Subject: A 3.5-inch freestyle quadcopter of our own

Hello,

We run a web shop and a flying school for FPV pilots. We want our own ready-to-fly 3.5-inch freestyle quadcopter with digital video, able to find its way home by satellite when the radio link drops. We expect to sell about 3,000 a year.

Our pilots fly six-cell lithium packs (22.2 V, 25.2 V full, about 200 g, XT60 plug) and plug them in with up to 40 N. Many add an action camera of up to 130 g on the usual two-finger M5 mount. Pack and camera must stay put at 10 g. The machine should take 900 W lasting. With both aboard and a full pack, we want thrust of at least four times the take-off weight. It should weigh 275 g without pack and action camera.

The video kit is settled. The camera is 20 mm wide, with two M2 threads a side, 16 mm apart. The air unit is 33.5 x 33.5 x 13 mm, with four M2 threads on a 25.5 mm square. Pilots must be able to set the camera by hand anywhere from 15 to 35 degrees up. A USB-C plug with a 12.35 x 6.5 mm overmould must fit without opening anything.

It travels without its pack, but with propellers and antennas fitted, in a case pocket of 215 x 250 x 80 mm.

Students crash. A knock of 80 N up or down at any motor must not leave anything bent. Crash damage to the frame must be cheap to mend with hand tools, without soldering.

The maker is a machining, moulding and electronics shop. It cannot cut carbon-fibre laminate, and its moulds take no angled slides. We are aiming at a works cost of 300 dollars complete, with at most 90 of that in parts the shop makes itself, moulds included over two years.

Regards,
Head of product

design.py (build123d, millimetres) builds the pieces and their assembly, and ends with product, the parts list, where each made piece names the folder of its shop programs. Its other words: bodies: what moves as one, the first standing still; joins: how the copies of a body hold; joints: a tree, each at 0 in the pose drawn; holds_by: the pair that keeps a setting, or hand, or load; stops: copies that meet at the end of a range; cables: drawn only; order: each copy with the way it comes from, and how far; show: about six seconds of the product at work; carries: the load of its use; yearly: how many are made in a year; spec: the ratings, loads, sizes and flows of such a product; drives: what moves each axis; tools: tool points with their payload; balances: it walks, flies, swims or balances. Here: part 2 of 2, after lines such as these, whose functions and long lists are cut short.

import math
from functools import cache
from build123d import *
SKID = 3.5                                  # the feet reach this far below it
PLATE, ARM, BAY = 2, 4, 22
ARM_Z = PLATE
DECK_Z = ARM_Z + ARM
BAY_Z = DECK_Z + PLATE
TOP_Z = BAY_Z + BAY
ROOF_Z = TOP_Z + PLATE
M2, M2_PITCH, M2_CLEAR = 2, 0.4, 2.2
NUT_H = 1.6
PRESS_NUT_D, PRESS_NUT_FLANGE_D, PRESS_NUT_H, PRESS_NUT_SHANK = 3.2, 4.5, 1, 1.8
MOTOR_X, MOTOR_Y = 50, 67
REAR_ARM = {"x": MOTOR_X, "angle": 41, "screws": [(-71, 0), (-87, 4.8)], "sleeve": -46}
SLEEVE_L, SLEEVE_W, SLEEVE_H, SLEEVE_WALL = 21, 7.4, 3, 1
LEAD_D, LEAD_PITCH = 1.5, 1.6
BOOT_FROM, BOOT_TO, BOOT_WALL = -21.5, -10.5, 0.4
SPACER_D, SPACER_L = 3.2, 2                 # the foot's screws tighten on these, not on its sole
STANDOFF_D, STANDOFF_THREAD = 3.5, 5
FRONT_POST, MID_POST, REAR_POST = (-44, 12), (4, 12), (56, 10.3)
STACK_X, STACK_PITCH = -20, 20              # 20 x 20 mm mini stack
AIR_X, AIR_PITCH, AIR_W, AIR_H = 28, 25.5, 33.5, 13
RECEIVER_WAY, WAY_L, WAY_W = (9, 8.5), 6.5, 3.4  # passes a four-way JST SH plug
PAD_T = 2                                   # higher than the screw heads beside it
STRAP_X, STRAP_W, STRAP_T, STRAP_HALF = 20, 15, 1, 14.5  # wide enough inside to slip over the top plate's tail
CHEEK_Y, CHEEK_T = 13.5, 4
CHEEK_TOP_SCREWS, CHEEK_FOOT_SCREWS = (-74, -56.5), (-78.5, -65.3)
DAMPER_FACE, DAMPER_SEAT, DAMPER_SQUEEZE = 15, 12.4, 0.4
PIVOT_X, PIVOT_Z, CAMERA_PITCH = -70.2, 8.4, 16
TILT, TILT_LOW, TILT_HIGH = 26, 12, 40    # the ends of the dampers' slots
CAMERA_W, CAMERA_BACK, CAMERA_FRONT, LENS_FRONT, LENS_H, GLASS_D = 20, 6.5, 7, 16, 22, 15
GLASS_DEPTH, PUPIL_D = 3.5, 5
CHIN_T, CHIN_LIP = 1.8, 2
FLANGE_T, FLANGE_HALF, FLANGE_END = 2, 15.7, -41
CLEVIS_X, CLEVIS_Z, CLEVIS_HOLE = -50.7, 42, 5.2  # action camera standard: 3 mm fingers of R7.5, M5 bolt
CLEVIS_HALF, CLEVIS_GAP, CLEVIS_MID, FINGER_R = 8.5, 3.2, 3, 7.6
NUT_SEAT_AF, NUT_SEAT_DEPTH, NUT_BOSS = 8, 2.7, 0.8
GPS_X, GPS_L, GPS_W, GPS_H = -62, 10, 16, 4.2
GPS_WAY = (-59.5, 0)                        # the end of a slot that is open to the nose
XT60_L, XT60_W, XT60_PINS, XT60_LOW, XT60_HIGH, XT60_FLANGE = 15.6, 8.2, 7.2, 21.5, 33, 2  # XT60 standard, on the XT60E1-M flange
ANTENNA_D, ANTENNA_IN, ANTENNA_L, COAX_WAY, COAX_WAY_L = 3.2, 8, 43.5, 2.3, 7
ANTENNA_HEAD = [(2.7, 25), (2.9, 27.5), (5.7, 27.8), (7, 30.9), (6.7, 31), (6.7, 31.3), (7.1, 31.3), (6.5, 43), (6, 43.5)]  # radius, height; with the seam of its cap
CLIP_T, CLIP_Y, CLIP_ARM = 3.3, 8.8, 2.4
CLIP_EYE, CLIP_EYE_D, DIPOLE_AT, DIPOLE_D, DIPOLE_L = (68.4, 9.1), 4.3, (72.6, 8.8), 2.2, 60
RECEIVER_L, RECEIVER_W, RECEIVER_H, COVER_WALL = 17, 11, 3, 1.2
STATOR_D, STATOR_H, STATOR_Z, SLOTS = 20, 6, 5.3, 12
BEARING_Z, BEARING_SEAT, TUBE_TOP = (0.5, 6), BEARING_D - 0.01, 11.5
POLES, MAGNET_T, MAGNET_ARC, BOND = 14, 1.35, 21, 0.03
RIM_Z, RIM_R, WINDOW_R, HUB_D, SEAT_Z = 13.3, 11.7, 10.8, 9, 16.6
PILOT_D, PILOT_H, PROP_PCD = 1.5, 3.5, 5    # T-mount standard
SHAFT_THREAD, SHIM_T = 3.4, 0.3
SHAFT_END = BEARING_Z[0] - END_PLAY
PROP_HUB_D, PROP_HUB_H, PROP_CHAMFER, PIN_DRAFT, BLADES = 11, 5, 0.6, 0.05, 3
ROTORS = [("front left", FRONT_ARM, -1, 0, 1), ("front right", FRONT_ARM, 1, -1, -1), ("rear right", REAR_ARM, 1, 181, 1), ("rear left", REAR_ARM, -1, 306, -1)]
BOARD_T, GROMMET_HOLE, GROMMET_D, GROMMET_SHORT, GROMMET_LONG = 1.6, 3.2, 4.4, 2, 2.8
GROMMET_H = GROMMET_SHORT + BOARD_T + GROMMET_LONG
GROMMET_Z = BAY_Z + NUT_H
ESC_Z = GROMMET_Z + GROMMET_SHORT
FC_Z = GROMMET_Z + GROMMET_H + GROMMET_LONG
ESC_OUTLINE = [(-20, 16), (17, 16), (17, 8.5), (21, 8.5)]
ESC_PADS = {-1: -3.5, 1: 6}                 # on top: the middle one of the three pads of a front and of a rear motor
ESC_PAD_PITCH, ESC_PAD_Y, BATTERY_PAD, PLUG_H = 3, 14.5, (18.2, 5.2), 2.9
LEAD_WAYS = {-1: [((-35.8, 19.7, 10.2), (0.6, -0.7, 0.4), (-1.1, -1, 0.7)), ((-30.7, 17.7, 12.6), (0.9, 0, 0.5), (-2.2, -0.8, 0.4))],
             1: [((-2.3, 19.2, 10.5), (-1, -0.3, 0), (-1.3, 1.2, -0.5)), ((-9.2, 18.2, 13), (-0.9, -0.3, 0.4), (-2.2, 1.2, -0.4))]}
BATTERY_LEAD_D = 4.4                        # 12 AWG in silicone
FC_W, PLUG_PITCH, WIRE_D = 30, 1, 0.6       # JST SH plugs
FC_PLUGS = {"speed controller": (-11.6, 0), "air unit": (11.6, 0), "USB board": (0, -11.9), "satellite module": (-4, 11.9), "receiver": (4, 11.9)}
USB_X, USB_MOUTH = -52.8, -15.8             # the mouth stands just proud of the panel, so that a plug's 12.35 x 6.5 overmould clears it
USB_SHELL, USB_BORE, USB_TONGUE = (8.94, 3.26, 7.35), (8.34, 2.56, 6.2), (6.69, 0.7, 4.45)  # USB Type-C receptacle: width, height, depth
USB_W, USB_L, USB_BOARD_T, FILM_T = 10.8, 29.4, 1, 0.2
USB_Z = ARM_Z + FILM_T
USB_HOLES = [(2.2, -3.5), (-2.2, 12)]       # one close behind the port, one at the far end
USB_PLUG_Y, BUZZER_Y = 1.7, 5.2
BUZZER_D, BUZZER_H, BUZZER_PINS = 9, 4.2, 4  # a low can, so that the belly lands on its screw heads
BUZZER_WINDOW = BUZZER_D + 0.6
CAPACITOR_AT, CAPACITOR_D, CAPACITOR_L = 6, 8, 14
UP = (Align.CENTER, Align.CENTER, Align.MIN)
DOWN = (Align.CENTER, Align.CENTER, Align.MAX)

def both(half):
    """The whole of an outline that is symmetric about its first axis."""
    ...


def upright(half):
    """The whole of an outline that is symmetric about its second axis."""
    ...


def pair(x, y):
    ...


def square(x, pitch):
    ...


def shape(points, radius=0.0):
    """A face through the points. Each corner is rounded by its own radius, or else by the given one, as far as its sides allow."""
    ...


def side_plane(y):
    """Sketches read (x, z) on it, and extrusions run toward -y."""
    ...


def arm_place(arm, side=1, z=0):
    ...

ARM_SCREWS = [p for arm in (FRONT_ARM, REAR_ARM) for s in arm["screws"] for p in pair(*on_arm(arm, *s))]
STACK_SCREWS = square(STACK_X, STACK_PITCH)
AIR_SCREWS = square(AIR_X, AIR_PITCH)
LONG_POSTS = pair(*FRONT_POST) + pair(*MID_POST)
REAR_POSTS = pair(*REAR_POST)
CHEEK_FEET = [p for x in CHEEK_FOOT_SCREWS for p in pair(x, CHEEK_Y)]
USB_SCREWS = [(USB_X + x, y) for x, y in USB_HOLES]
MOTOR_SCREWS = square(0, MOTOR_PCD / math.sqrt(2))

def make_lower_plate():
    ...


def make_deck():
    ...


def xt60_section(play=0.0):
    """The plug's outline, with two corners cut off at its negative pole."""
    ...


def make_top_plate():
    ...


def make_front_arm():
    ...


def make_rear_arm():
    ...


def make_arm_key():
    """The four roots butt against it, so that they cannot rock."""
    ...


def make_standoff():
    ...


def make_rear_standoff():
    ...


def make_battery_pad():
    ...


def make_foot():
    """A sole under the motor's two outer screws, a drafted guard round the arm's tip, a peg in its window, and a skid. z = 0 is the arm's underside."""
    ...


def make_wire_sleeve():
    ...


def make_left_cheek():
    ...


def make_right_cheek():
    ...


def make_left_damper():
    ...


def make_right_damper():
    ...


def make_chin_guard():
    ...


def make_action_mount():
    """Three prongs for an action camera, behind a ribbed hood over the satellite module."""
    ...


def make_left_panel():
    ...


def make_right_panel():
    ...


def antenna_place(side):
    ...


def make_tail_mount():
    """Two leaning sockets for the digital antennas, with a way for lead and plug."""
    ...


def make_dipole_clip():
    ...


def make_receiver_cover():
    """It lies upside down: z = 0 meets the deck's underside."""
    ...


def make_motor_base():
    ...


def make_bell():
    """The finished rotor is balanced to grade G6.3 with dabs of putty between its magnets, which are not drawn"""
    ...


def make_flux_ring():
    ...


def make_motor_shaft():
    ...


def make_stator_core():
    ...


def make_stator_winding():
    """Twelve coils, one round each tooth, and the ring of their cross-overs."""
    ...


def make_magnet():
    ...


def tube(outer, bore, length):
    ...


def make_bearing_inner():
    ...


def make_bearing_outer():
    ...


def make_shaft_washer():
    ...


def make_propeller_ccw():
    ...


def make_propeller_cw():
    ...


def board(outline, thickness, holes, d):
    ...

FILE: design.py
def make_speed_controller():
    """24 transistors underneath; four processors with their gate drivers, the shunt and two rows of capacitors on top."""
    with BuildPart() as unit:
        add(board(shape(both(ESC_OUTLINE), 1), BOARD_T, square(0, STACK_PITCH), GROMMET_HOLE))
        with GridLocations(4.1, 4.1, 4, 2), Locations((-8.2, 0), (8.2, 0)):
            Box(3.3, 3.3, 1, align=DOWN)
        with GridLocations(3.9, 4, 2, 2), Locations(*pair(0, 8.6)):
            Box(3.3, 3.3, 1, align=DOWN)
        with Locations((0, 0, BOARD_T)):
            with GridLocations(5.6, 12, 2, 2), GridLocations(0, 5.2, 1, 2):
                Box(4, 4, 0.9, align=UP)
            with Locations((-10.5, 0), (9.5, 0)), GridLocations(0, 1.9, 1, 7):
                Box(2, 1.25, 1.25, align=UP)
            with Locations((13.2, 0)):
                Box(3.2, 6.3, 0.8, align=UP)
    return unit.part


def make_speed_controller_socket():
    """JST SH, eight ways, 1 mm pitch."""
    with BuildPart() as socket:
        Box(4.3, 10, PLUG_H, align=(Align.MIN, Align.CENTER, Align.MIN))
        with Locations((0, 0, PLUG_H / 2)):
            Box(6, 8.8, 1.8, mode=Mode.SUBTRACT)
    return socket.part


def make_solder_pad(length, width):
    with BuildPart() as pad:
        Box(length, width, 0.2, align=UP)
    return pad.part


def make_flight_controller():
    return board(shape(both([(-FC_W / 2, FC_W / 2), (FC_W / 2, FC_W / 2)]), 2), BOARD_T, square(0, STACK_PITCH), GROMMET_HOLE)


def make_usb_board():
    return board(shape(both([(-USB_W / 2, USB_L / 2), (USB_W / 2, USB_L / 2)]), 0.5), USB_BOARD_T, USB_HOLES, M2_CLEAR)


def make_insulating_film():
    """It keeps the USB board's copper off the lower plate."""
    x, y, ear = USB_W / 2, USB_L / 2, BUZZER_WINDOW / 2 + 2
    with BuildPart() as film:
        with BuildSketch():
            add(shape(upright([(x, -y), (x, BUZZER_Y - ear), (ear, BUZZER_Y - 4), (ear, BUZZER_Y + 4), (x, BUZZER_Y + ear), (x, y)]), 0.5))
            with Locations((0, BUZZER_Y)):
                Circle(BUZZER_WINDOW / 2, mode=Mode.SUBTRACT)
        extrude(amount=FILM_T)
        with Locations(*USB_HOLES):
            Hole(M2_CLEAR / 2)
    return film.part


# ---- Bought parts ----
def make_usb_port():
    """It stands on z = 0, its mouth at y = 0."""
    with BuildPart() as port:
        with BuildSketch(Plane.XZ):
            with Locations((0, USB_SHELL[1] / 2)):
                SlotOverall(*USB_SHELL[:2])
        extrude(amount=-USB_SHELL[2])
        with BuildSketch(Plane.XZ):
            with Locations((0, USB_SHELL[1] / 2)):
                SlotOverall(*USB_BORE[:2])
        extrude(amount=-USB_BORE[2], mode=Mode.SUBTRACT)
        with Locations((0, USB_BORE[2], USB_SHELL[1] / 2)):
            Box(USB_TONGUE[0], USB_TONGUE[2], USB_TONGUE[1], align=(Align.CENTER, Align.MAX, Align.CENTER))
    return port.part


def make_buzzer():
    with BuildPart() as can:
        Cylinder(BUZZER_D / 2, BUZZER_H, align=UP)
        fillet(can.edges().sort_by(Axis.Z)[-1], 0.4)
        with Locations((0, 0, BUZZER_H)):
            Hole(1, 1.5)
    return can.part


def screw(length, head_d=3.6, head_h=1.3, flange_d=0.0, cap=False):
    """M2 with a hexagon socket: a button head, flanged or plain, or a cap head."""
    with BuildPart() as bolt:
        with BuildSketch(Plane.XZ):
            with BuildLine():
                rim = 0.45 if flange_d else 0.25
                under = [(0, -length), (M2 / 2 - 0.25, -length), (M2 / 2, 0.25 - length), (M2 / 2, 0)]
                if cap:
                    Polyline(*under, (head_d / 2, 0), (head_d / 2, head_h - 0.2), (head_d / 2 - 0.2, head_h), (0, head_h), close=True)
                else:
                    Polyline(*under, *([(flange_d / 2, 0), (flange_d / 2, rim - 0.15)] if flange_d else [(head_d / 2, 0)]), (head_d / 2, rim))
                    RadiusArc((head_d / 2, rim), (0.95, head_h), -1.7)
                    Polyline((0.95, head_h), (0, head_h), under[0])
            make_face()
        revolve(axis=Axis.Z)
        with BuildSketch(Plane.XY.offset(head_h)):
            RegularPolygon(0.75 if cap else 0.65, 6, major_radius=False)
        extrude(amount=-0.9, mode=Mode.SUBTRACT)
    return bolt.part


def nut(across, height, thread, collar=0.0):
    with BuildPart() as body:
        with BuildSketch():
            RegularPolygon(across / 2, 6, major_radius=False)
        extrude(amount=height)
        if collar:
            with Locations((0, 0, height)):
                Cone(1.9, 1.6, collar, align=UP)
        Hole(thread / 2)
    return body.part


def make_press_nut():
    with BuildPart() as body:
        Cylinder(PRESS_NUT_FLANGE_D / 2, PRESS_NUT_H, align=UP)
        Cylinder(PRESS_NUT_D / 2, PRESS_NUT_SHANK, align=DOWN)
        Hole(M2 / 2)
    return body.part


def make_grommet():
    with BuildPart() as grommet:
        Cylinder(GROMMET_HOLE / 2, GROMMET_H, align=UP)
        Cylinder(GROMMET_D / 2, GROMMET_SHORT, align=UP)
        with Locations((0, 0, GROMMET_H)):
            Cylinder(GROMMET_D / 2, GROMMET_LONG, align=DOWN)
        Hole(M2 / 2 + 0.05)
    return grommet.part


def make_lead_boot():
    with BuildPart() as boot:
        with BuildSketch(Plane.YZ.offset(BOOT_FROM)):
            with Locations((0, LEAD_PITCH / 2 + BOOT_WALL)):
                RectangleRounded(3 * LEAD_PITCH + 2 * BOOT_WALL + 0.4, LEAD_PITCH + 2 * BOOT_WALL, 0.8)
                RectangleRounded(3 * LEAD_PITCH + 0.4, LEAD_PITCH, 0.4, mode=Mode.SUBTRACT)
        extrude(amount=BOOT_TO - BOOT_FROM)
    return boot.part


def make_camera():
    """The origin is on the lower side screws' axis; it looks along -x."""
    middle = CAMERA_PITCH / 2
    with BuildPart() as camera:
        with BuildSketch(Plane.YZ.offset(CAMERA_BACK)):
            with Locations((0, middle)):
                RectangleRounded(CAMERA_W, CAMERA_W + 1, 1.2)
        extrude(amount=-CAMERA_BACK - CAMERA_FRONT)
        chamfer(camera.faces().sort_by(Axis.X)[-1].edges(), 1)
        with BuildSketch(Plane.YZ.offset(-CAMERA_FRONT)):
            with Locations((0, middle)):
                Circle(8.8)
        extrude(amount=CAMERA_FRONT - LENS_FRONT)
        with BuildSketch(Plane.YZ.offset(-LENS_FRONT)):
            with Locations((0, middle)):
                add(shape(both([(-9.5, 7, 5), (0, LENS_H / 2 + 0.9, 9), (9.5, 7, 5)])))
        extrude(amount=3.5)
        with Locations(Plane((-LENS_FRONT, 0, middle), z_dir=(-1, 0, 0))):
            Hole(GLASS_D / 2, GLASS_DEPTH)
            Cone(GLASS_D / 2, GLASS_D / 2 + 0.4, 0.4, align=DOWN, mode=Mode.SUBTRACT)
        with Locations(*[Plane((0, side * CAMERA_W / 2, z), z_dir=(0, side, 0)) for side in (1, -1) for z in (0, CAMERA_PITCH)]):
            Hole(M2 / 2, 3.5)
    return camera.part


def make_camera_glass():
    """A conical shade round the small front lens."""
    back, pupil = GLASS_DEPTH - LENS_FRONT, (GLASS_DEPTH - LENS_FRONT - 0.8, PUPIL_D / 2)
    with BuildPart() as glass:
        with BuildSketch():
            with BuildLine():
                Polyline(pupil, (0.6 - LENS_FRONT, GLASS_D / 2 - 0.6), (0.6 - LENS_FRONT, GLASS_D / 2), (back, GLASS_D / 2), (back, 0), (pupil[0] - 0.8, 0))
                TangentArc((pupil[0] - 0.8, 0), pupil, tangent=(0, 1))
            make_face()
        revolve(axis=Axis.X)
    return glass.part


def make_air_unit():
    with BuildPart() as unit:
        with BuildSketch():
            RectangleRounded(AIR_W, AIR_W, 3)
        extrude(amount=AIR_H)
        chamfer(unit.faces().sort_by(Axis.Z)[-1].edges(), 0.5)
        with Locations(*[(0, 0, z) for z in (6.4, 8.1, 9.8)]), GridLocations(2, AIR_W, 13, 2):
            Box(1.2, 4, 1.2, mode=Mode.SUBTRACT)
        with Locations((0, 0, 0)), GridLocations(21, AIR_W, 2, 2):
            Box(1.8, 3, 3.6, align=UP, mode=Mode.SUBTRACT)
        with BuildSketch(side_plane(-AIR_W / 2)):  # its own USB-C socket
            with Locations((0.5, 3)):
                SlotOverall(8.6, 2.8)
                Rectangle(6.6, 0.7, mode=Mode.SUBTRACT)
        extrude(amount=-5, mode=Mode.SUBTRACT)
        with Locations(*square(0, AIR_PITCH)):
            Cylinder(M2 / 2, 4, align=UP, mode=Mode.SUBTRACT)
    return unit.part


def make_antenna():
    with BuildPart() as antenna:
        revolve(Plane.XZ * shape([(0, -ANTENNA_IN), (ANTENNA_D / 2 - 0.4, -ANTENNA_IN), (ANTENNA_D / 2, 0.7 - ANTENNA_IN), (ANTENNA_D / 2, ANTENNA_HEAD[0][1]), *ANTENNA_HEAD, (0, ANTENNA_L)]), Axis.Z)
        with Locations((0, 0, ANTENNA_L)), PolarLocations(7.2, 3, 20):
            Box(1.6, 1.4, 10.5, align=DOWN, mode=Mode.SUBTRACT)
    return antenna.part


def make_dipole():
    with BuildPart() as dipole:
        Cylinder(0.5, DIPOLE_L)
        Cylinder(DIPOLE_D / 2, 2 * CLIP_Y + CLIP_ARM + 1)
    return dipole.part


def make_xt60_housing():
    with BuildPart() as plug:
        extrude(Pos(0, 0, XT60_LOW) * xt60_section(), XT60_HIGH - XT60_LOW)
        with BuildSketch(Plane.XY.offset(TOP_Z)):
            SlotCenterToCenter(2 * REAR_POST[1], 5.6, rotation=90)
        extrude(amount=-XT60_FLANGE)
        extrude(Pos(0, 0, XT60_HIGH) * xt60_section(-0.7), -7.5, mode=Mode.SUBTRACT)
        with Locations(*pair(0, REAR_POST[1])):
            Cylinder(M2_CLEAR / 2, XT60_HIGH, align=UP, mode=Mode.SUBTRACT)
        with Locations(*pair(0, XT60_PINS / 2)):
            Hole(1.75)
    return plug.part


def make_xt60_pin():
    with BuildPart() as pin:
        with Locations((0, 0, XT60_LOW - 4.3)):
            Cylinder(1.75, XT60_HIGH - XT60_LOW + 3.3, align=UP)
        fillet(pin.edges().sort_by(Axis.Z)[-1], 0.7)
        with Locations((0, 0, XT60_HIGH)):
            Hole(0.9, 6)
            for angle in (0, 90):
                Box(4, 0.4, 6, align=DOWN, rotation=(0, 0, angle), mode=Mode.SUBTRACT)
    return pin.part


def make_battery_strap():
    """Closed over the bare pad, as it travels; its loose end is not drawn. z = 0 is the top plate's underside."""
    room = PLATE + PAD_T
    with BuildPart() as strap:
        with BuildSketch(Plane.YZ):
            with Locations((0, room / 2)):
                RectangleRounded(2 * (STRAP_HALF + STRAP_T), room + 2 * STRAP_T, STRAP_T)
                Rectangle(2 * STRAP_HALF, room, mode=Mode.SUBTRACT)
        extrude(amount=STRAP_W / 2, both=True)
    return strap.part


def make_satellite_module():
    with BuildPart() as module:
        Box(GPS_L, GPS_W, GPS_H - 2, align=UP)
        Box(GPS_L, GPS_L, GPS_H, align=UP)  # ceramic patch
    return module.part


def make_receiver():
    with BuildPart() as receiver:
        Box(RECEIVER_L, RECEIVER_W, 1, align=UP)
        Box(RECEIVER_L - 4, RECEIVER_W - 2, RECEIVER_H, align=UP)
    return receiver.part


def make_capacitor():
    with BuildPart() as can:
        Cylinder(CAPACITOR_D / 2, CAPACITOR_L)
        fillet(can.edges().filter_by(GeomType.CIRCLE), 0.6)
    return can.part


# ---- Places ----
def at(x, y, z, turn=(0, 0, 0)):
    """A place in the frame, whose lower plate stands SKID above the floor."""
    return Location((x, y, z + SKID), turn)


FRAME = at(0, 0, 0)
FLIP = Rot(180, 0, 0)
MOTORS = [FRAME * arm_place(arm, side, DECK_Z) for _, arm, side, _, _ in ROTORS]
BELLS = [at(arm["x"], side * MOTOR_Y, DECK_Z, (0, 0, angle)) for _, arm, side, angle, _ in ROTORS]
CAMERA = at(PIVOT_X, 0, PIVOT_Z, (0, TILT, 0))
LEFT_SIDE, RIGHT_SIDE = Rot(90, 0, 0), Rot(0, 0, 180) * Rot(90, 0, 0)

if __name__ == "__main__":
    button = {length: screw(length) for length in (3, 6, 7, 8, 9, 25)}
    flanged = {length: screw(length, 3.6, 1.4, 4.6) for length in (5, 7, 9)}
    cap_screw, plain_nut, lock_nut = screw(5, 3.8, 2, cap=True), nut(4, NUT_H, M2), nut(4, NUT_H, M2, 0.6)
    front_arm, rear_arm, foot, sleeve, boot = make_front_arm(), make_rear_arm(), make_foot(), make_wire_sleeve(), make_lead_boot()
    base, core, winding, inner, outer = make_motor_base(), make_stator_core(), make_stator_winding(), make_bearing_inner(), make_bearing_outer()
    bell, ring, shaft, magnet, washer = make_bell(), make_flux_ring(), make_motor_shaft(), make_magnet(), make_shaft_washer()
    ccw, cw, post, rear_post = make_propeller_ccw(), make_propeller_cw(), make_standoff(), make_rear_standoff()
    press_nut, grommet, antenna, pin = make_press_nut(), make_grommet(), make_antenna(), make_xt60_pin()
    motor_pad, battery_terminal, spacer = make_solder_pad(2.3, 2.6), make_solder_pad(4.8, 6.4), tube(SPACER_D, M2_CLEAR, SPACER_L)
    assembly = Compound(children=[
        FRAME * make_lower_plate(),  # Lower plate-1

        at(0, 0, DECK_Z) * make_deck(),  # Deck-1
        at(0, 0, TOP_Z) * make_top_plate(),  # Top plate-1
        at(0, 0, ARM_Z) * make_arm_key(),  # Arm key-1
        *[place * front_arm for place in (MOTORS[0] * FLIP, MOTORS[1] * Pos(0, 0, -ARM))],  # Front arm
        *[place * rear_arm for place in (MOTORS[2] * Pos(0, 0, -ARM), MOTORS[3] * FLIP)],  # Rear arm
        *[at(*p, BAY_Z) * press_nut for p in ARM_SCREWS],  # Press nut
        *[at(*p, 0) * FLIP * button[9] for p in ARM_SCREWS],  # Arm screw
        *[at(*p, BAY_Z) * post for p in LONG_POSTS],  # Standoff
        *[at(*p, BAY_Z) * rear_post for p in REAR_POSTS],  # Rear standoff
        *[at(*p, DECK_Z) * FLIP * button[6] for p in LONG_POSTS + REAR_POSTS],  # Standoff screw
        *[m * Pos(0, 0, -ARM) * foot for m in MOTORS],  # Foot
        *[m * Pos(rotor[1]["sleeve"], 0, 0) * sleeve for m, rotor in zip(MOTORS, ROTORS)],  # Wire sleeve
        *[m * boot for m in MOTORS],  # Lead boot
        *[m * base for m in MOTORS],  # Motor base
        *[m * core for m in MOTORS],  # Stator core
        *[m * winding for m in MOTORS],  # Stator winding
        *[m * Pos(0, 0, z) * outer for m in MOTORS for z in BEARING_Z],  # Bearing outer ring
        *[b * Pos(0, 0, z) * inner for b in BELLS for z in BEARING_Z],  # Bearing inner ring
        *[b * bell for b in BELLS],  # Bell
        *[b * ring for b in BELLS],  # Flux ring
        *[b * shaft for b in BELLS],  # Motor shaft
        *[b * Rot(0, 0, k * 360 / POLES) * magnet for b in BELLS for k in range(POLES)],  # Magnet
        *[b * Pos(0, 0, SHAFT_END - SHIM_T) * washer for b in BELLS],  # Shaft washer
        *[b * Pos(0, 0, SHAFT_END - SHIM_T) * FLIP * button[3] for b in BELLS],  # Shaft screw
        *[m * Pos(*p, -ARM) * FLIP * button[7] for m in MOTORS for p in MOTOR_SCREWS[:2]],  # Motor screw
        *[m * Pos(*p, -ARM - SPACER_L) * spacer for m in MOTORS for p in MOTOR_SCREWS[2:]],  # Foot spacer
        *[m * Pos(*p, -ARM - SPACER_L) * FLIP * flanged[9] for m in MOTORS for p in MOTOR_SCREWS[2:]],  # Foot screw
        *[b * Pos(0, 0, SEAT_Z) * ccw for b in BELLS[0::2]],  # Propeller CCW
        *[b * Pos(0, 0, SEAT_Z) * cw for b in BELLS[1::2]],  # Propeller CW
        *[b * Pos(*p, SEAT_Z + PROP_HUB_H) * button[7] for b in BELLS for p in pair(0, PROP_PCD / 2)],  # Propeller screw
        *[at(*p, 0) * FLIP * button[25] for p in STACK_SCREWS],  # Stack screw
        *[at(*p, BAY_Z, (0, 0, 30)) * plain_nut for p in STACK_SCREWS],  # Stack nut
        *[at(*p, GROMMET_Z) * grommet for p in STACK_SCREWS],  # Grommet
        *[at(*p, GROMMET_Z + 2 * GROMMET_H) * FLIP * grommet for p in STACK_SCREWS],  # Grommet
        *[at(*p, GROMMET_Z + 2 * GROMMET_H) * lock_nut for p in STACK_SCREWS],  # Lock nut
        at(STACK_X, 0, ESC_Z) * make_speed_controller(),  # Speed controller-1
        at(STACK_X + ESC_OUTLINE[0][0], 0, ESC_Z + BOARD_T) * make_speed_controller_socket(),  # Speed controller socket-1
        *[at(STACK_X + x + k * ESC_PAD_PITCH, side * ESC_PAD_Y, ESC_Z + BOARD_T) * motor_pad for x in ESC_PADS.values() for side in (-1, 1) for k in (-1, 0, 1)],  # Motor pad
        *[at(STACK_X + x, y, ESC_Z + BOARD_T) * battery_terminal for x, y in pair(*BATTERY_PAD)],  # Battery terminal
        at(STACK_X, 0, FC_Z) * make_flight_controller(),  # Flight controller-1
        at(CAPACITOR_AT, 0, BAY_Z + CAPACITOR_D / 2, (90, 0, 0)) * make_capacitor(),  # Capacitor-1
        at(USB_X, 0, ARM_Z) * make_insulating_film(),  # Insulating film-1
        at(USB_X, 0, USB_Z) * make_usb_board(),  # USB board-1
        at(USB_X, USB_MOUTH, USB_Z + USB_BOARD_T) * make_usb_port(),  # USB port-1
        at(USB_X, BUZZER_Y, USB_Z) * FLIP * make_buzzer(),  # Buzzer-1
        *[at(*p, 0) * FLIP * button[6] for p in USB_SCREWS],  # USB screw
        *[at(*p, USB_Z + USB_BOARD_T) * plain_nut for p in USB_SCREWS],  # USB nut
        at(AIR_X, 0, BAY_Z) * make_air_unit(),  # Air unit-1
        at(AIR_X, 0, DECK_Z) * FLIP * make_receiver(),  # Receiver-1
        at(AIR_X, 0, DECK_Z) * FLIP * make_receiver_cover(),  # Receiver cover-1
        *[at(*p, DECK_Z - COVER_WALL) * FLIP * button[6] for p in AIR_SCREWS],  # Air unit screw
        FRAME * make_left_panel(),  # Left panel-1
        FRAME * make_right_panel(),  # Right panel-1
        at(0, -CHEEK_Y - CHEEK_T / 2, 0) * LEFT_SIDE * make_left_cheek(),  # Left cheek-1
        at(0, CHEEK_Y + CHEEK_T / 2, 0) * RIGHT_SIDE * make_right_cheek(),  # Right cheek-1
        at(0, -CAMERA_W / 2, 0) * LEFT_SIDE * make_left_damper(),  # Left damper-1
        at(0, CAMERA_W / 2, 0) * RIGHT_SIDE * make_right_damper(),  # Right damper-1
        CAMERA * make_camera(),  # Camera-1
        CAMERA * Pos(0, 0, CAMERA_PITCH / 2) * make_camera_glass(),  # Camera glass-1
        *[CAMERA * Location((0, side * (DAMPER_SEAT - DAMPER_SQUEEZE), z), (-side * 90, 0, 0)) * cap_screw for side in (-1, 1) for z in (0, CAMERA_PITCH)],  # Camera screw
        FRAME * make_chin_guard(),  # Chin guard-1
        *[at(*p, -CHIN_T) * FLIP * button[8] for p in CHEEK_FEET[:2]],  # Chin screw
        *[at(*p, 0) * FLIP * button[6] for p in CHEEK_FEET[2:]],  # Cheek screw
        FRAME * make_dipole_clip(),  # Dipole clip-1
        at(DIPOLE_AT[0], 0, DIPOLE_AT[1], (90, 0, 0)) * make_dipole(),  # Dipole-1
        FRAME * make_tail_mount(),  # Tail mount-1
        *[FRAME * antenna_place(side) * antenna for side in (-1, 1)],  # Antenna
        at(REAR_POST[0], 0, 0) * make_xt60_housing(),  # XT60 housing-1
        *[at(*p, 0) * pin for p in pair(REAR_POST[0], XT60_PINS / 2)],  # XT60 pin
        *[at(*p, ROOF_Z) * button[6] for p in pair(*MID_POST)],  # Top screw
        *[at(*p, ROOF_Z) * button[8] for p in REAR_POSTS],  # Tail screw
        at(0, 0, ROOF_Z) * make_battery_pad(),  # Battery pad-1
        at(STRAP_X, 0, TOP_Z) * make_battery_strap(),  # Battery strap-1
        at(GPS_X, 0, ROOF_Z) * make_satellite_module(),  # Satellite module-1
        FRAME * make_action_mount(),  # Action mount-1
        at(CLEVIS_X, CLEVIS_HALF + NUT_BOSS, CLEVIS_Z, (90, 0, 0)) * nut(NUT_SEAT_AF, NUT_SEAT_DEPTH, 5),  # Clevis nut-1
        *[at(*p, TOP_Z + FLANGE_T) * flanged[5] for p in pair(CHEEK_TOP_SCREWS[0], CHEEK_Y)],  # Nose screw
        *[at(*p, ROOF_Z + FLANGE_T) * flanged[7] for p in pair(CHEEK_TOP_SCREWS[1], CHEEK_Y) + pair(*FRONT_POST)],  # Mount screw
    ])


def copies(name, first, last=None):
    return [f"{name}-{k}" for k in range(first, (last or first) + 1)]


def thread(male, start, end, d=M2, pitch=M2_PITCH):
    return {"male": male, "d": d, "pitch": pitch, "from": list(start), "to": list(end)}


def bought_screw(length, kind="button head", patch=", with thread lock patch"):
    return {"bought": f"{kind} socket screw M2 x {length}, A2{patch}", "material": "stainless steel 304", "finish": "stainless steel", "threads": [thread(True, (0, 0, 0), (0, 0, -length))]}


def made(folder, material, finish, *threads):
    return {"folder": folder, "material": material, "finish": finish, **({"threads": list(threads)} if threads else {})}


def unit(name, material, finish, grams, *threads):
    return {"bought": name, "material": material, "finish": finish, "grams": grams, **({"threads": list(threads)} if threads else {})}


def post_threads(length):
    return thread(False, (0, 0, 0), (0, 0, STANDOFF_THREAD)), thread(False, (0, 0, length), (0, 0, length - STANDOFF_THREAD))


def point(place, *local):
    return [round(v, 2) for v in (place * Pos(*local)).position]


def run(place, *stations, body="frame"):
    """Stations of a cable, each a point and a direction in the place's coordinates."""
    return [[body, point(place, *p), [round(v, 3) for v in (Location((0, 0, 0), place.orientation) * Pos(*way)).position.normalized()]] for p, way in stations]


def cable(d, colour, *runs):
    return {"d": d, "finish": f"{colour} rubber", "through": [station for part in runs for station in part]}


def harness(colours, *stations):
    """Wires side by side. A station is a point, a direction, and the step from one wire to the next."""
    return [cable(WIRE_D, colour, run(FRAME, *[(Vector(p) + Vector(step) * (k - (len(colours) - 1) / 2), way) for p, way, step in stations])) for k, colour in enumerate(colours)]


def fc_plug(name, mouth=0.0):
    """Where wires enter a plug of the flight controller: from above, or at a mouth that lies so far along x."""
    x, y = FC_PLUGS[name]
    return (STACK_X + x + mouth, y, FC_TOP + (PLUG_H / 2 if mouth else PLUG_H))


def motor_lead(n, k):
    """Phase k (-1, 0, 1) of motor n: from the winding through boot and sleeve, under the panel's arch, and up to its pad on top of the speed controller."""
    _, arm, side, _, _ = ROTORS[n]
    v, low, inboard, end = k * side * LEAD_PITCH, LEAD_PITCH / 2 + BOOT_WALL, (-1, 0, 0), 1 if arm is REAR_ARM else -1
    pad = ((STACK_X + ESC_PADS[end], ESC_PAD_Y, ESC_TOP + 0.2 + LEAD_D / 2), (-end * 1.1, -1, 0), (-ESC_PAD_PITCH, 0, 0))
    handed = lambda x, y, z: (x, side * y, z)
    return cable(LEAD_D, "black", run(MOTORS[n], ((-6.6, v / 2, STATOR_Z - 2), (-1, 0, -1)), ((BOOT_TO - 0.5, v, low), inboard), ((arm["sleeve"], v, low), inboard),
                                      ((arm["sleeve"] - SLEEVE_L / 2 + 1, v, low), inboard)),
                 run(FRAME, *[(handed(*(Vector(p) + Vector(step) * k)), handed(*way)) for p, way, step in (*LEAD_WAYS[end], pad)]))


def motor_steps(n):
    k = n + 1
    return [{"group": f"rotor {k}", "steps": [
                {"put": [f"Bell-{k}"]},
                {"put": [f"Motor shaft-{k}"], "from": [0, 0, -1], "travel": 12},
                {"put": [f"Flux ring-{k}"], "from": [0, 0, -1], "travel": 14},
                {"put": copies("Magnet", n * POLES + 1, k * POLES), "from": [0, 0, -1], "travel": 12}]},
            {"group": f"motor {k}", "steps": [
                {"put": [f"Motor base-{k}"]},
                {"put": [f"Bearing outer ring-{2 * k}", f"Bearing inner ring-{2 * k}"], "from": [0, 0, 1], "travel": 6},
                {"put": [f"Stator core-{k}", f"Stator winding-{k}"], "from": [0, 0, 1], "travel": 12},
                # A tubular anvil reaches through the empty lower seat, and backs the upper inner ring as the shaft goes in.
                {"put": [f"@rotor {k}"], "from": [0, 0, 1], "travel": 14},
                # A flat punch drives both rings of the lower bearing at once; the base is screwed to the fixture, and a stop backs the bell's seat.
                {"put": [f"Bearing outer ring-{2 * k - 1}", f"Bearing inner ring-{2 * k - 1}"], "from": [0, 0, -1], "travel": 8},
                {"put": [f"Shaft washer-{k}"], "from": [0, 0, -1], "travel": 5},
                {"put": [f"Shaft screw-{k}"], "from": [0, 0, -1], "travel": 8}]},
            {"put": [f"@motor {k}"], "from": [0, 0, 1], "travel": 20}]


def down(*names, travel=30):
    return {"put": list(names), "from": [0, 0, 1], "travel": travel}


def up(*names, travel=12):
    return {"put": list(names), "from": [0, 0, -1], "travel": travel}


CARBON, BLACK, MATT, SMOKED = "#222224 plastic", "#1b1b1d plastic", "#262628 plastic", "#5e5954 clear plastic"
ALU = "aluminium 7075-T6"
STATOR = "wound stator 2006, 12 slots, for a brushless outrunner motor of 2550 KV, 25.2 V 22 A"
FPV_CAMERA = "digital FPV camera 1/1.3 inch, 20 mm wide"
ESC = "four-in-one brushless speed controller, 32-bit, 4 x 40 A, 25.2 V, 20 x 20"
XT60 = "XT60E1-M panel plug, 60 A lasting, 100 A for 10 s"
ARMS = ["Front arm-1", "Front arm-2", "Rear arm-1", "Rear arm-2"]
PROPELLERS = ["Propeller CCW-1", "Propeller CW-1", "Propeller CCW-2", "Propeller CW-2"]
FORE, AFT, RISE, FALL = (-1, 0, 0), (1, 0, 0), (0, 0, 1), (0, 0, -1)
FC_TOP, ESC_TOP = FC_Z + BOARD_T, ESC_Z + BOARD_T
PINS_X, PINS_Y, FLAT, FLAT_BACK = (PLUG_PITCH, 0, 0), (0, PLUG_PITCH, 0), (0, WIRE_D, 0), (0, -WIRE_D, 0)
SERIAL = ("red", "black", "yellow", "green")

product = {
    "name": "3.5-inch freestyle FPV quadcopter",
    "yearly": 3000,
    "pieces": {
        "Lower plate": made("lower_plate", ALU, "black anodised"),
        "Deck": made("deck", ALU, "black anodised"),
        "Top plate": made("top_plate", "phenolic laminate", CARBON),
        "Front arm": made("front_arm", ALU, "black anodised"),
        "Rear arm": made("rear_arm", ALU, "black anodised"),
        "Arm key": made("arm_key", "phenolic laminate", CARBON),
        "Standoff": made("standoff", "aluminium 6061-T6", "black anodised", *post_threads(BAY)),
        "Rear standoff": made("rear_standoff", "aluminium 6061-T6", "black anodised", *post_threads(BAY - XT60_FLANGE)),
        "Left cheek": made("left_cheek", ALU, "black anodised"),
        "Right cheek": made("right_cheek", ALU, "black anodised"),
        "Left damper": made("left_damper", "silicone", "black rubber"),
        "Right damper": made("right_damper", "silicone", "black rubber"),
        "Left panel": made("left_panel", "PC-ABS", "#ff6e12 plastic"),
        "Right panel": made("right_panel", "PC-ABS", "#ff6e12 plastic"),
        "Action mount": made("action_mount", "TPU", MATT),
        "Tail mount": made("tail_mount", "TPU", MATT),
        "Dipole clip": made("dipole_clip", "TPU", MATT),
        "Chin guard": made("chin_guard", "TPU", MATT),
        "Foot": made("foot", "TPU", MATT),
        "Receiver cover": made("receiver_cover", "ABS", BLACK),
        "Wire sleeve": made("wire_sleeve", "PC", "#2e2a2a plastic"),
        "Battery pad": made("battery_pad", "rubber", "#d9e4ee plastic"),
        "Battery strap": unit("non-slip battery strap 15 x 220 x 1, hook and loop", "PA6", "black rubber", 4),
        "Motor base": made("motor_base", ALU, "#454b4d anodised"),
        "Bell": made("bell", ALU, "#454b4d anodised"),
        "Flux ring": made("flux_ring", "mild steel S235", "#454b4d paint"),
        "Motor shaft": made("motor_shaft", "stainless steel 420", "stainless steel"),
        "Propeller CCW": unit("three-blade propeller 3.5 x 3 inch, T-mount, anticlockwise, proven at 60,000 rpm", "PC", SMOKED, 2.6),
        "Propeller CW": unit("three-blade propeller 3.5 x 3 inch, T-mount, clockwise, proven at 60,000 rpm", "PC", SMOKED, 2.6),
        "Flight controller": made("flight_controller", "FR4", "black plastic"),
        "USB board": made("usb_board", "FR4", "black plastic"),
        "Insulating film": made("insulating_film", "PET", BLACK),
        "USB port": unit("USB Type-C receptacle, 16 contacts", "stainless steel 304", "nickel", 0.5),
        "Buzzer": unit("self-driven magnetic buzzer 5 V 30 mA, 80 dB, 9 x 4.2", "PBT-GF30", BLACK, 0.7),
        "Speed controller": unit(ESC, "FR4", BLACK, 9),
        "Speed controller socket": unit(ESC, "PA6", "white plastic", 0.2),
        "Motor pad": unit(ESC, "copper", "gold", 0.01),
        "Battery terminal": unit(ESC, "copper", "gold", 0.05),
        "Stator core": unit(STATOR, "electrical steel M270-35A", "dark green paint", 6),
        "Stator winding": unit(STATOR, "copper", "#7c3a22 paint", 3.8),
        "Magnet": unit("arc magnet N52H, 4 x 6 x 1.35", "neodymium", "nickel", 0.24),
        "Bearing outer ring": {"bought": "BEARING 683"},
        "Bearing inner ring": {"bought": "BEARING 683"},
        "Shaft washer": {"bought": "shim washer 2.2 x 4.2 x 0.3", "material": "brass C260", "finish": "brass"},
        "Foot spacer": {"bought": "round spacer for M2, 2.2 x 3.2 x 2", "material": "brass C360", "finish": "brass"},
        "Lead boot": unit("heat-shrink sleeve 4 mm, shrunk flat on three leads", "rubber", "black rubber", 0.1),
        "Camera": unit(FPV_CAMERA, "aluminium", BLACK, 15, *[thread(False, (0, s * CAMERA_W / 2, z), (0, s * (CAMERA_W / 2 - 3.5), z)) for s in (1, -1) for z in (0, CAMERA_PITCH)]),
        "Camera glass": unit(FPV_CAMERA, "glass", "#0c0b14 plastic", 1),
        "Air unit": unit("digital video air unit 5.8 GHz, 7.4 to 26.4 V, 10 W", "aluminium", "#2b2b2d paint", 16, *[thread(False, (*p, 0), (*p, 4)) for p in square(0, AIR_PITCH)]),
        "Antenna": unit("video antenna 5.8 GHz with coaxial lead", "ABS", BLACK, 2.1),
        "Receiver": unit("radio receiver module 2.4 GHz, 5 V", "FR4", "dark green plastic", 0.7),
        "Dipole": unit("T dipole antenna 2.4 GHz with coaxial lead", "PVC", BLACK, 0.6),
        "Satellite module": unit("GPS module M10 with patch antenna, 10 x 16, 5 V", "ceramic", "#b99a78 plastic", 2.2),
        "Capacitor": unit("low-ESR electrolytic capacitor 470 uF 35 V", "aluminium", "dark blue plastic", 1.3),
        "XT60 housing": unit(XT60, "PA6", BLACK, 1.5),
        "XT60 pin": unit(XT60, "brass C360", "gold", 1.3),
        "Grommet": {"bought": "silicone damping grommet M2 for a 3.2 mm hole", "material": "silicone", "finish": "yellow rubber"},
        "Press nut": {"bought": "knurled press nut M2 for 2 mm sheet", "material": "stainless steel 304", "finish": "stainless steel", "threads": [thread(False, (0, 0, PRESS_NUT_H), (0, 0, -PRESS_NUT_SHANK))]},
        "Stack nut": {"bought": "ISO4032 M2"},
        "USB nut": {"bought": "ISO4032 M2"},
        "Lock nut": {"bought": "ISO10511 M2"},
        "Clevis nut": {"bought": "ISO4035 M5"},
        "Camera screw": bought_screw(5, "cap head"),
        "Shaft screw": bought_screw(3),
        **{name: bought_screw(6) for name in ("USB screw", "Standoff screw", "Cheek screw", "Top screw")},
        "Motor screw": bought_screw(7),
        # These pass through polycarbonate and ABS, so they are locked by a dry nylon patch.
        "Propeller screw": bought_screw(7, patch=", with nylon patch"),
        "Air unit screw": bought_screw(6, patch=", with nylon patch"),
        **{name: bought_screw(8) for name in ("Chin screw", "Tail screw")},
        "Arm screw": bought_screw(9),
        "Foot screw": bought_screw(9, "flanged button head"),
        "Stack screw": bought_screw(25, patch=""),
        "Nose screw": bought_screw(5, "flanged button head"),
        "Mount screw": bought_screw(7, "flanged button head"),
    },
    "bodies": {
        "frame": ["Lower plate-1"],
        **{f"{name} rotor": [f"Bell-{n + 1}", f"Flux ring-{n + 1}", f"Motor shaft-{n + 1}", f"Shaft washer-{n + 1}", f"Shaft screw-{n + 1}", PROPELLERS[n],
                             *copies("Magnet", n * POLES + 1, (n + 1) * POLES), *copies("Bearing inner ring", 2 * n + 1, 2 * n + 2), *copies("Propeller screw", 2 * n + 1, 2 * n + 2)]
           for n, (name, *_) in enumerate(ROTORS)},
        "camera": ["Camera-1", "Camera glass-1", *copies("Camera screw", 1, 4)],
    },
    "joins": [
        *[[nut_copy, "Deck-1", "press"] for nut_copy in copies("Press nut", 1, 8)],
        *[[f"Stator core-{k}", f"Motor base-{k}", "glue"] for k in range(1, 5)],
        *[[f"Bearing outer ring-{k + 1}", f"Motor base-{k // 2 + 1}", "press"] for k in range(8)],
        *[[f"Bearing inner ring-{k + 1}", f"Motor shaft-{k // 2 + 1}", "press"] for k in range(8)],
        # Shaft and ring are pressed in wet with retaining compound; each magnet is bonded to the ring and into its slot of the bell.
        *[[f"{piece}-{k}", f"Bell-{k}", "press"] for piece in ("Motor shaft", "Flux ring") for k in range(1, 5)],
        *[[f"Magnet-{k + 1}", f"{piece}-{k // POLES + 1}", "glue"] for piece in ("Flux ring", "Bell") for k in range(4 * POLES)],
        *[[f"Foot spacer-{k + 1}", f"Foot-{k // 2 + 1}", "press"] for k in range(8)],
        *[[part, "USB board-1", "solder"] for part in ("USB port-1", "Buzzer-1")],
        # Sleeves, pad, strap, film, satellite module and receiver are on adhesive tape; the capacitor is bedded in silicone.
        *[[f"Wire sleeve-{k + 1}", arm, "glue"] for k, arm in enumerate(ARMS)],
        ["Battery pad-1", "Top plate-1", "glue"],
        ["Battery strap-1", "Top plate-1", "glue"],
        ["Insulating film-1", "Lower plate-1", "glue"],
        ["Capacitor-1", "Deck-1", "glue"],
        ["Satellite module-1", "Top plate-1", "glue"],
        ["Receiver-1", "Deck-1", "glue"],
        ["Clevis nut-1", "Action mount-1", "press"],
        ["Dipole-1", "Dipole clip-1", "snap"],
        *[[antenna_copy, "Tail mount-1", "press"] for antenna_copy in copies("Antenna", 1, 2)],
    ],
    "joints": [
        *[{"name": name, "type": "hinge", "on": "frame", "moves": f"{name} rotor", "at": point(place, 0, 0, STATOR_Z), "axis": [0, 0, 1]} for (name, *_), place in zip(ROTORS, MOTORS)],
        {"name": "camera tilt", "type": "hinge", "on": "frame", "moves": "camera", "at": point(CAMERA, 0, 0, 0), "axis": [0, 1, 0],
         "range": [TILT_LOW - TILT, TILT_HIGH - TILT], "holds_by": ["Camera screw-2", "Left damper-1"]},
    ],
    "stops": [{"joint": "camera tilt", "at": end - TILT, "between": ["Camera screw-2", "Left damper-1"]} for end in (TILT_LOW, TILT_HIGH)],
    # 3.7 mN m an ampere: 10 A rated, 22 A peak. At 42,000 rpm a propeller takes about 0.045 N m and lifts about 5.5 N.
    "drives": [{"joint": name, "by": [f"Stator core-{n + 1}", f"Flux ring-{n + 1}"], "rated": 0.037, "peak": 0.08, "speed": 252000, "brake": False} for n, (name, *_) in enumerate(ROTORS)],
    # The action camera tilts in the clevis; neither it nor the battery is fitted.
    "tools": [{"on": "Action mount-1", "at": point(FRAME, CLEVIS_X, 0, CLEVIS_Z), "payload_kg": 0.13}],
    "balances": True,
    "carries": [{"on": ["Battery pad-1"], "newtons": 20}],  # a 200 g pack at 10 g
    # Rails. Pack, 6S, 22.2 V (25.2 V full), 40 A lasting, 88 A for seconds: XT60, 12 AWG pair, speed controller, with the capacitor on its pads.
    #   Each motor: its own three half bridges on the speed controller, three 20 AWG leads, 22 A peak; back-EMF is sensed on the same leads.
    #   Pack voltage, 0.7 A: eight-way cable to the flight controller's two converters.
    #   12 V, 0.85 A: six-way harness to the air unit, which feeds the camera by its coax.
    #   5 V, 0.5 A, through a diode from the converter or from USB: receiver, satellite module, self-driven buzzer. 3.3 V: processor, inertial sensor, barometer, log memory.
    #   The USB board's lead carries USB and the buzzer's two wires.
    # There is no switch, fuse or brake: the radio's arm switch stops the motors, and pulling the XT60 isolates them.
    "cables": [
        *[motor_lead(n, k) for n in range(4) for k in (-1, 0, 1)],
        *[cable(BATTERY_LEAD_D, colour, run(FRAME, ((REAR_POST[0] - 1.5, s * XT60_PINS / 2, 19.1), FORE), ((45.5, s * 3.8, 22.4), (-1, 0, 1)), ((36, s * 4.4, 26.2), FORE),
                                            ((11.2, s * BATTERY_PAD[1], 26.4), FORE), ((STACK_X + BATTERY_PAD[0], s * BATTERY_PAD[1], ESC_TOP + 0.2), FALL)))
          for s, colour in ((1, "red"), (-1, "black"))],
        cable(0.8, "black", run(FRAME, ((CAPACITOR_AT - 1.7, -CAPACITOR_L / 2, 12.2), (0, -1, 0.6)), ((2.2, -9.4, 13.6), (-1, 0, 0.2)), ((0, -7.9, ESC_TOP + 0.6), (-0.4, 1, 0)))),
        cable(0.8, "red", run(FRAME, ((CAPACITOR_AT + 1.7, -CAPACITOR_L / 2, 12.2), (0, -1, 0.8)), ((5, -9, 15.6), (-1, 0, 0.4)), ((2, -5, 15.6), (-0.3, 1, -0.3)),
                              ((0, 2.5, ESC_TOP + 0.6), (-0.3, 1, -0.2)))),
        *harness(("white", "white", "white", "white", "green", "yellow", "black", "red"), ((STACK_X + ESC_OUTLINE[0][0] + 2.5, 0, ESC_TOP + PLUG_H / 2), FORE, PINS_Y),
                 ((-43.6, 0, 18.3), RISE, PINS_Y), ((-40, 0, FC_TOP + PLUG_H / 2), AFT, PINS_Y), (fc_plug("speed controller", -2.5), AFT, PINS_Y)),
        *harness(("red", "black", "white", "grey", "brown", "yellow"), (fc_plug("air unit", 2.5), AFT, PINS_Y), ((AIR_X - AIR_W / 2, 0, 18.6), (1, 0, -0.1), PINS_Y)),
        *harness(SERIAL, ((*GPS_WAY, ROOF_Z), FALL, FLAT_BACK), ((-55, 0, 27.5), AFT, FLAT_BACK), ((-34, 4.5, 28.4), (1, 0.4, 0), FLAT_BACK), (fc_plug("satellite module"), FALL, PINS_X)),
        *harness(("red", "white", "green", "black", "red", "blue"), ((USB_X, USB_PLUG_Y, USB_Z + USB_BOARD_T + PLUG_H), RISE, PINS_X), ((-48.5, -6, 16), (0.4, -0.1, 1), (0.3, -0.55, 0)),
                 ((-38, -6, 27), AFT, FLAT_BACK), ((-27, -7, 28), (1, -0.4, 0), FLAT_BACK), (fc_plug("USB board"), FALL, (-PLUG_PITCH, 0, 0))),
        *harness(SERIAL, ((AIR_X - RECEIVER_L / 2, 0, DECK_Z - 0.9), FORE, (0, 0.45, 0)), ((11.5, 0, DECK_Z - 0.9), FORE, (0, 0.45, 0)), ((8.8, 4, 3), (0, 1, -0.1), (WIRE_D, 0, 0)),
                 ((*RECEIVER_WAY, DECK_Z + 1), RISE, (WIRE_D, 0, 0)), ((*RECEIVER_WAY, 18), RISE, (WIRE_D, 0, 0)), ((2, 7.6, 28), FORE, FLAT), ((-9, 9, 28.4), (-1, 0.4, 0), FLAT),
                 (fc_plug("receiver"), FALL, PINS_X)),
        cable(1.6, "black", run(CAMERA, ((CAMERA_BACK, 6, 9), AFT), body="camera"),
              run(FRAME, ((-49, 6.5, 16), (0.6, 0, 1)), ((-38, 1.5, 26), (1, -0.2, 0)), ((0, 0, 27.6), AFT), ((16, 0, BAY_Z + AIR_H), (1, 0, -0.8)))),
        cable(1.1, "black", run(FRAME, ((AIR_X + RECEIVER_L / 2, 0, DECK_Z - 0.9), AFT), ((60, 0, DECK_Z - 0.9), AFT), ((DIPOLE_AT[0] - DIPOLE_D / 2, 0, DIPOLE_AT[1]), (1, 0, 0.3)))),
        *[cable(1.1, "black", run(FRAME * antenna_place(s), ((0, 0, -ANTENNA_IN), FALL), ((0, 0, -11.5), FALL)),
                run(FRAME, ((58.5, s * 3, 12.4), FORE), ((AIR_X + AIR_W / 2, s * 5, 15), FORE))) for s in (-1, 1)],
    ],
    "order": [
        # The stack's screws pilot key and deck. Their nuts stay slack until each arm has slid into its socket and has its two screws.
        {"put": ["Lower plate-1"]},
        down("Insulating film-1", travel=5),
        up(*copies("Stack screw", 1, 4), travel=28),
        down("Arm key-1", travel=25),
        {"group": "deck", "steps": [{"put": ["Deck-1"]}, down(*copies("Press nut", 1, 8), travel=5), down(*copies("Standoff", 1, 4), *copies("Rear standoff", 1, 2), travel=5),
                                    up(*copies("Standoff screw", 1, 6))]},
        down("@deck", travel=22),
        down(*copies("Stack nut", 1, 4)),
        *[step for arm, place, k in zip(ARMS, MOTORS, (2, 1, 5, 6)) for step in (
            {"put": [arm], "from": run(place, (AFT, AFT))[0][2], "travel": 30}, up(f"Arm screw-{k}", f"Arm screw-{k + 2}"))],
        *[step for n in range(4) for step in motor_steps(n)],
        *[step for k in range(1, 5) for step in (
            {"group": f"foot {k}", "steps": [{"put": [f"Foot-{k}"]}, up(*copies("Foot spacer", 2 * k - 1, 2 * k), travel=6)]}, up(f"@foot {k}"))],
        up(*copies("Motor screw", 1, 8), *copies("Foot screw", 1, 8)),
        *[{"put": [f"Lead boot-{n + 1}"], "path": [[round(v, 2) for v in (place * Pos(-5, 0, 0)).position - place.position], [0, 0, 20]]} for n, place in enumerate(MOTORS)],
        # Motor and battery leads are soldered from above, while nothing lies over the pads; the sleeves then fix them.
        {"group": "speed controller", "steps": [{"put": ["Speed controller-1", "Speed controller socket-1", *copies("Motor pad", 1, 12), *copies("Battery terminal", 1, 2)]},
                                                 down(*copies("Grommet", 1, 4), travel=8)]},
        down("@speed controller"),
        down(*copies("Wire sleeve", 1, 4), travel=20),
        down("Capacitor-1"),
        {"group": "flight controller", "steps": [{"put": ["Flight controller-1"]}, up(*copies("Grommet", 5, 8), travel=8)]},
        down("@flight controller"),
        down(*copies("Lock nut", 1, 4)),
        {"group": "USB board", "steps": [{"put": ["USB board-1"]}, down("USB port-1", travel=5), up("Buzzer-1", travel=5)]},
        down("@USB board"), up(*copies("USB screw", 1, 2)), down(*copies("USB nut", 1, 2)),
        down("Air unit-1"), up("Receiver-1"), up("Receiver cover-1"), up(*copies("Air unit screw", 1, 4)),
        down("Dipole clip-1"),
        {"put": ["Dipole-1"], "from": [1, 0, 0], "travel": 6},
        down("Left panel-1", "Right panel-1"),
        {"group": "cage", "steps": [
            {"put": ["Camera-1", "Camera glass-1"]},
            *[step for s, hand, k in ((-1, "Left", 1), (1, "Right", 3)) for step in (
                {"put": [f"{hand} damper-1"], "from": [0, s, 0], "travel": 8},
                {"put": copies("Camera screw", k, k + 1), "from": [0, s, 0], "travel": 10},
                {"put": [f"{hand} cheek-1"], "from": [0, s, 0], "travel": 8})]]},
        {"put": ["@cage"], "path": [[-1, 0, 0], [-2, 0, 3], [-35, 0, 0]]},
        up("Chin guard-1"), up(*copies("Chin screw", 1, 2), *copies("Cheek screw", 1, 2)),
        down("Tail mount-1"),
        *[{"put": [f"Antenna-{k}"], "from": run(antenna_place(s), (RISE, RISE))[0][2], "travel": 12} for k, s in ((1, -1), (2, 1))],
        down("XT60 housing-1", *copies("XT60 pin", 1, 2), travel=18),
        # The satellite module's lead is plugged in now, and later laid into the open slot in the top plate's nose.
        {"group": "top plate", "steps": [{"put": ["Top plate-1"]}, down("Battery pad-1", travel=8), {"put": ["Battery strap-1"], "from": [1, 0, 0], "travel": 50}]},
        down("@top plate", travel=6),
        down(*copies("Top screw", 1, 2), *copies("Tail screw", 1, 2), travel=12),
        down("Satellite module-1", travel=8),
        down("Action mount-1", travel=12),
        {"put": ["Clevis nut-1"], "from": [0, 1, 0], "travel": 8},
        down(*copies("Nose screw", 1, 2), *copies("Mount screw", 1, 4), travel=12),
        down(*PROPELLERS, travel=8),
        down(*copies("Propeller screw", 1, 8), travel=12),
    ],

    "show": [
        {"move": {"camera tilt": TILT_LOW - TILT}, "seconds": 0.6},
        {"move": {"camera tilt": TILT_HIGH - TILT}, "seconds": 0.8},
        {"move": {name: hand * 360 for name, *_, hand in ROTORS}, "seconds": 1.4, "steady": True},
        {"move": {name: hand * 2880 for name, *_, hand in ROTORS}, "seconds": 3.2, "steady": True},
    ],
    "spec": {"grams": 275, "volts": 22.2, "watts": 900,
             # A motor's thrust on a full pack, the action camera at 10 g, and plugging in the battery
             "loads": [*[{"on": f"Motor base-{k}", "newtons": 7.5, "way": list(RISE)} for k in (1, 3)], {"on": "Action mount-1", "newtons": 13, "way": list(FORE), "at": point(FRAME, CLEVIS_X, 0, CLEVIS_Z)},
                       {"on": "XT60 housing-1", "newtons": 40, "way": list(FALL)}]},
}
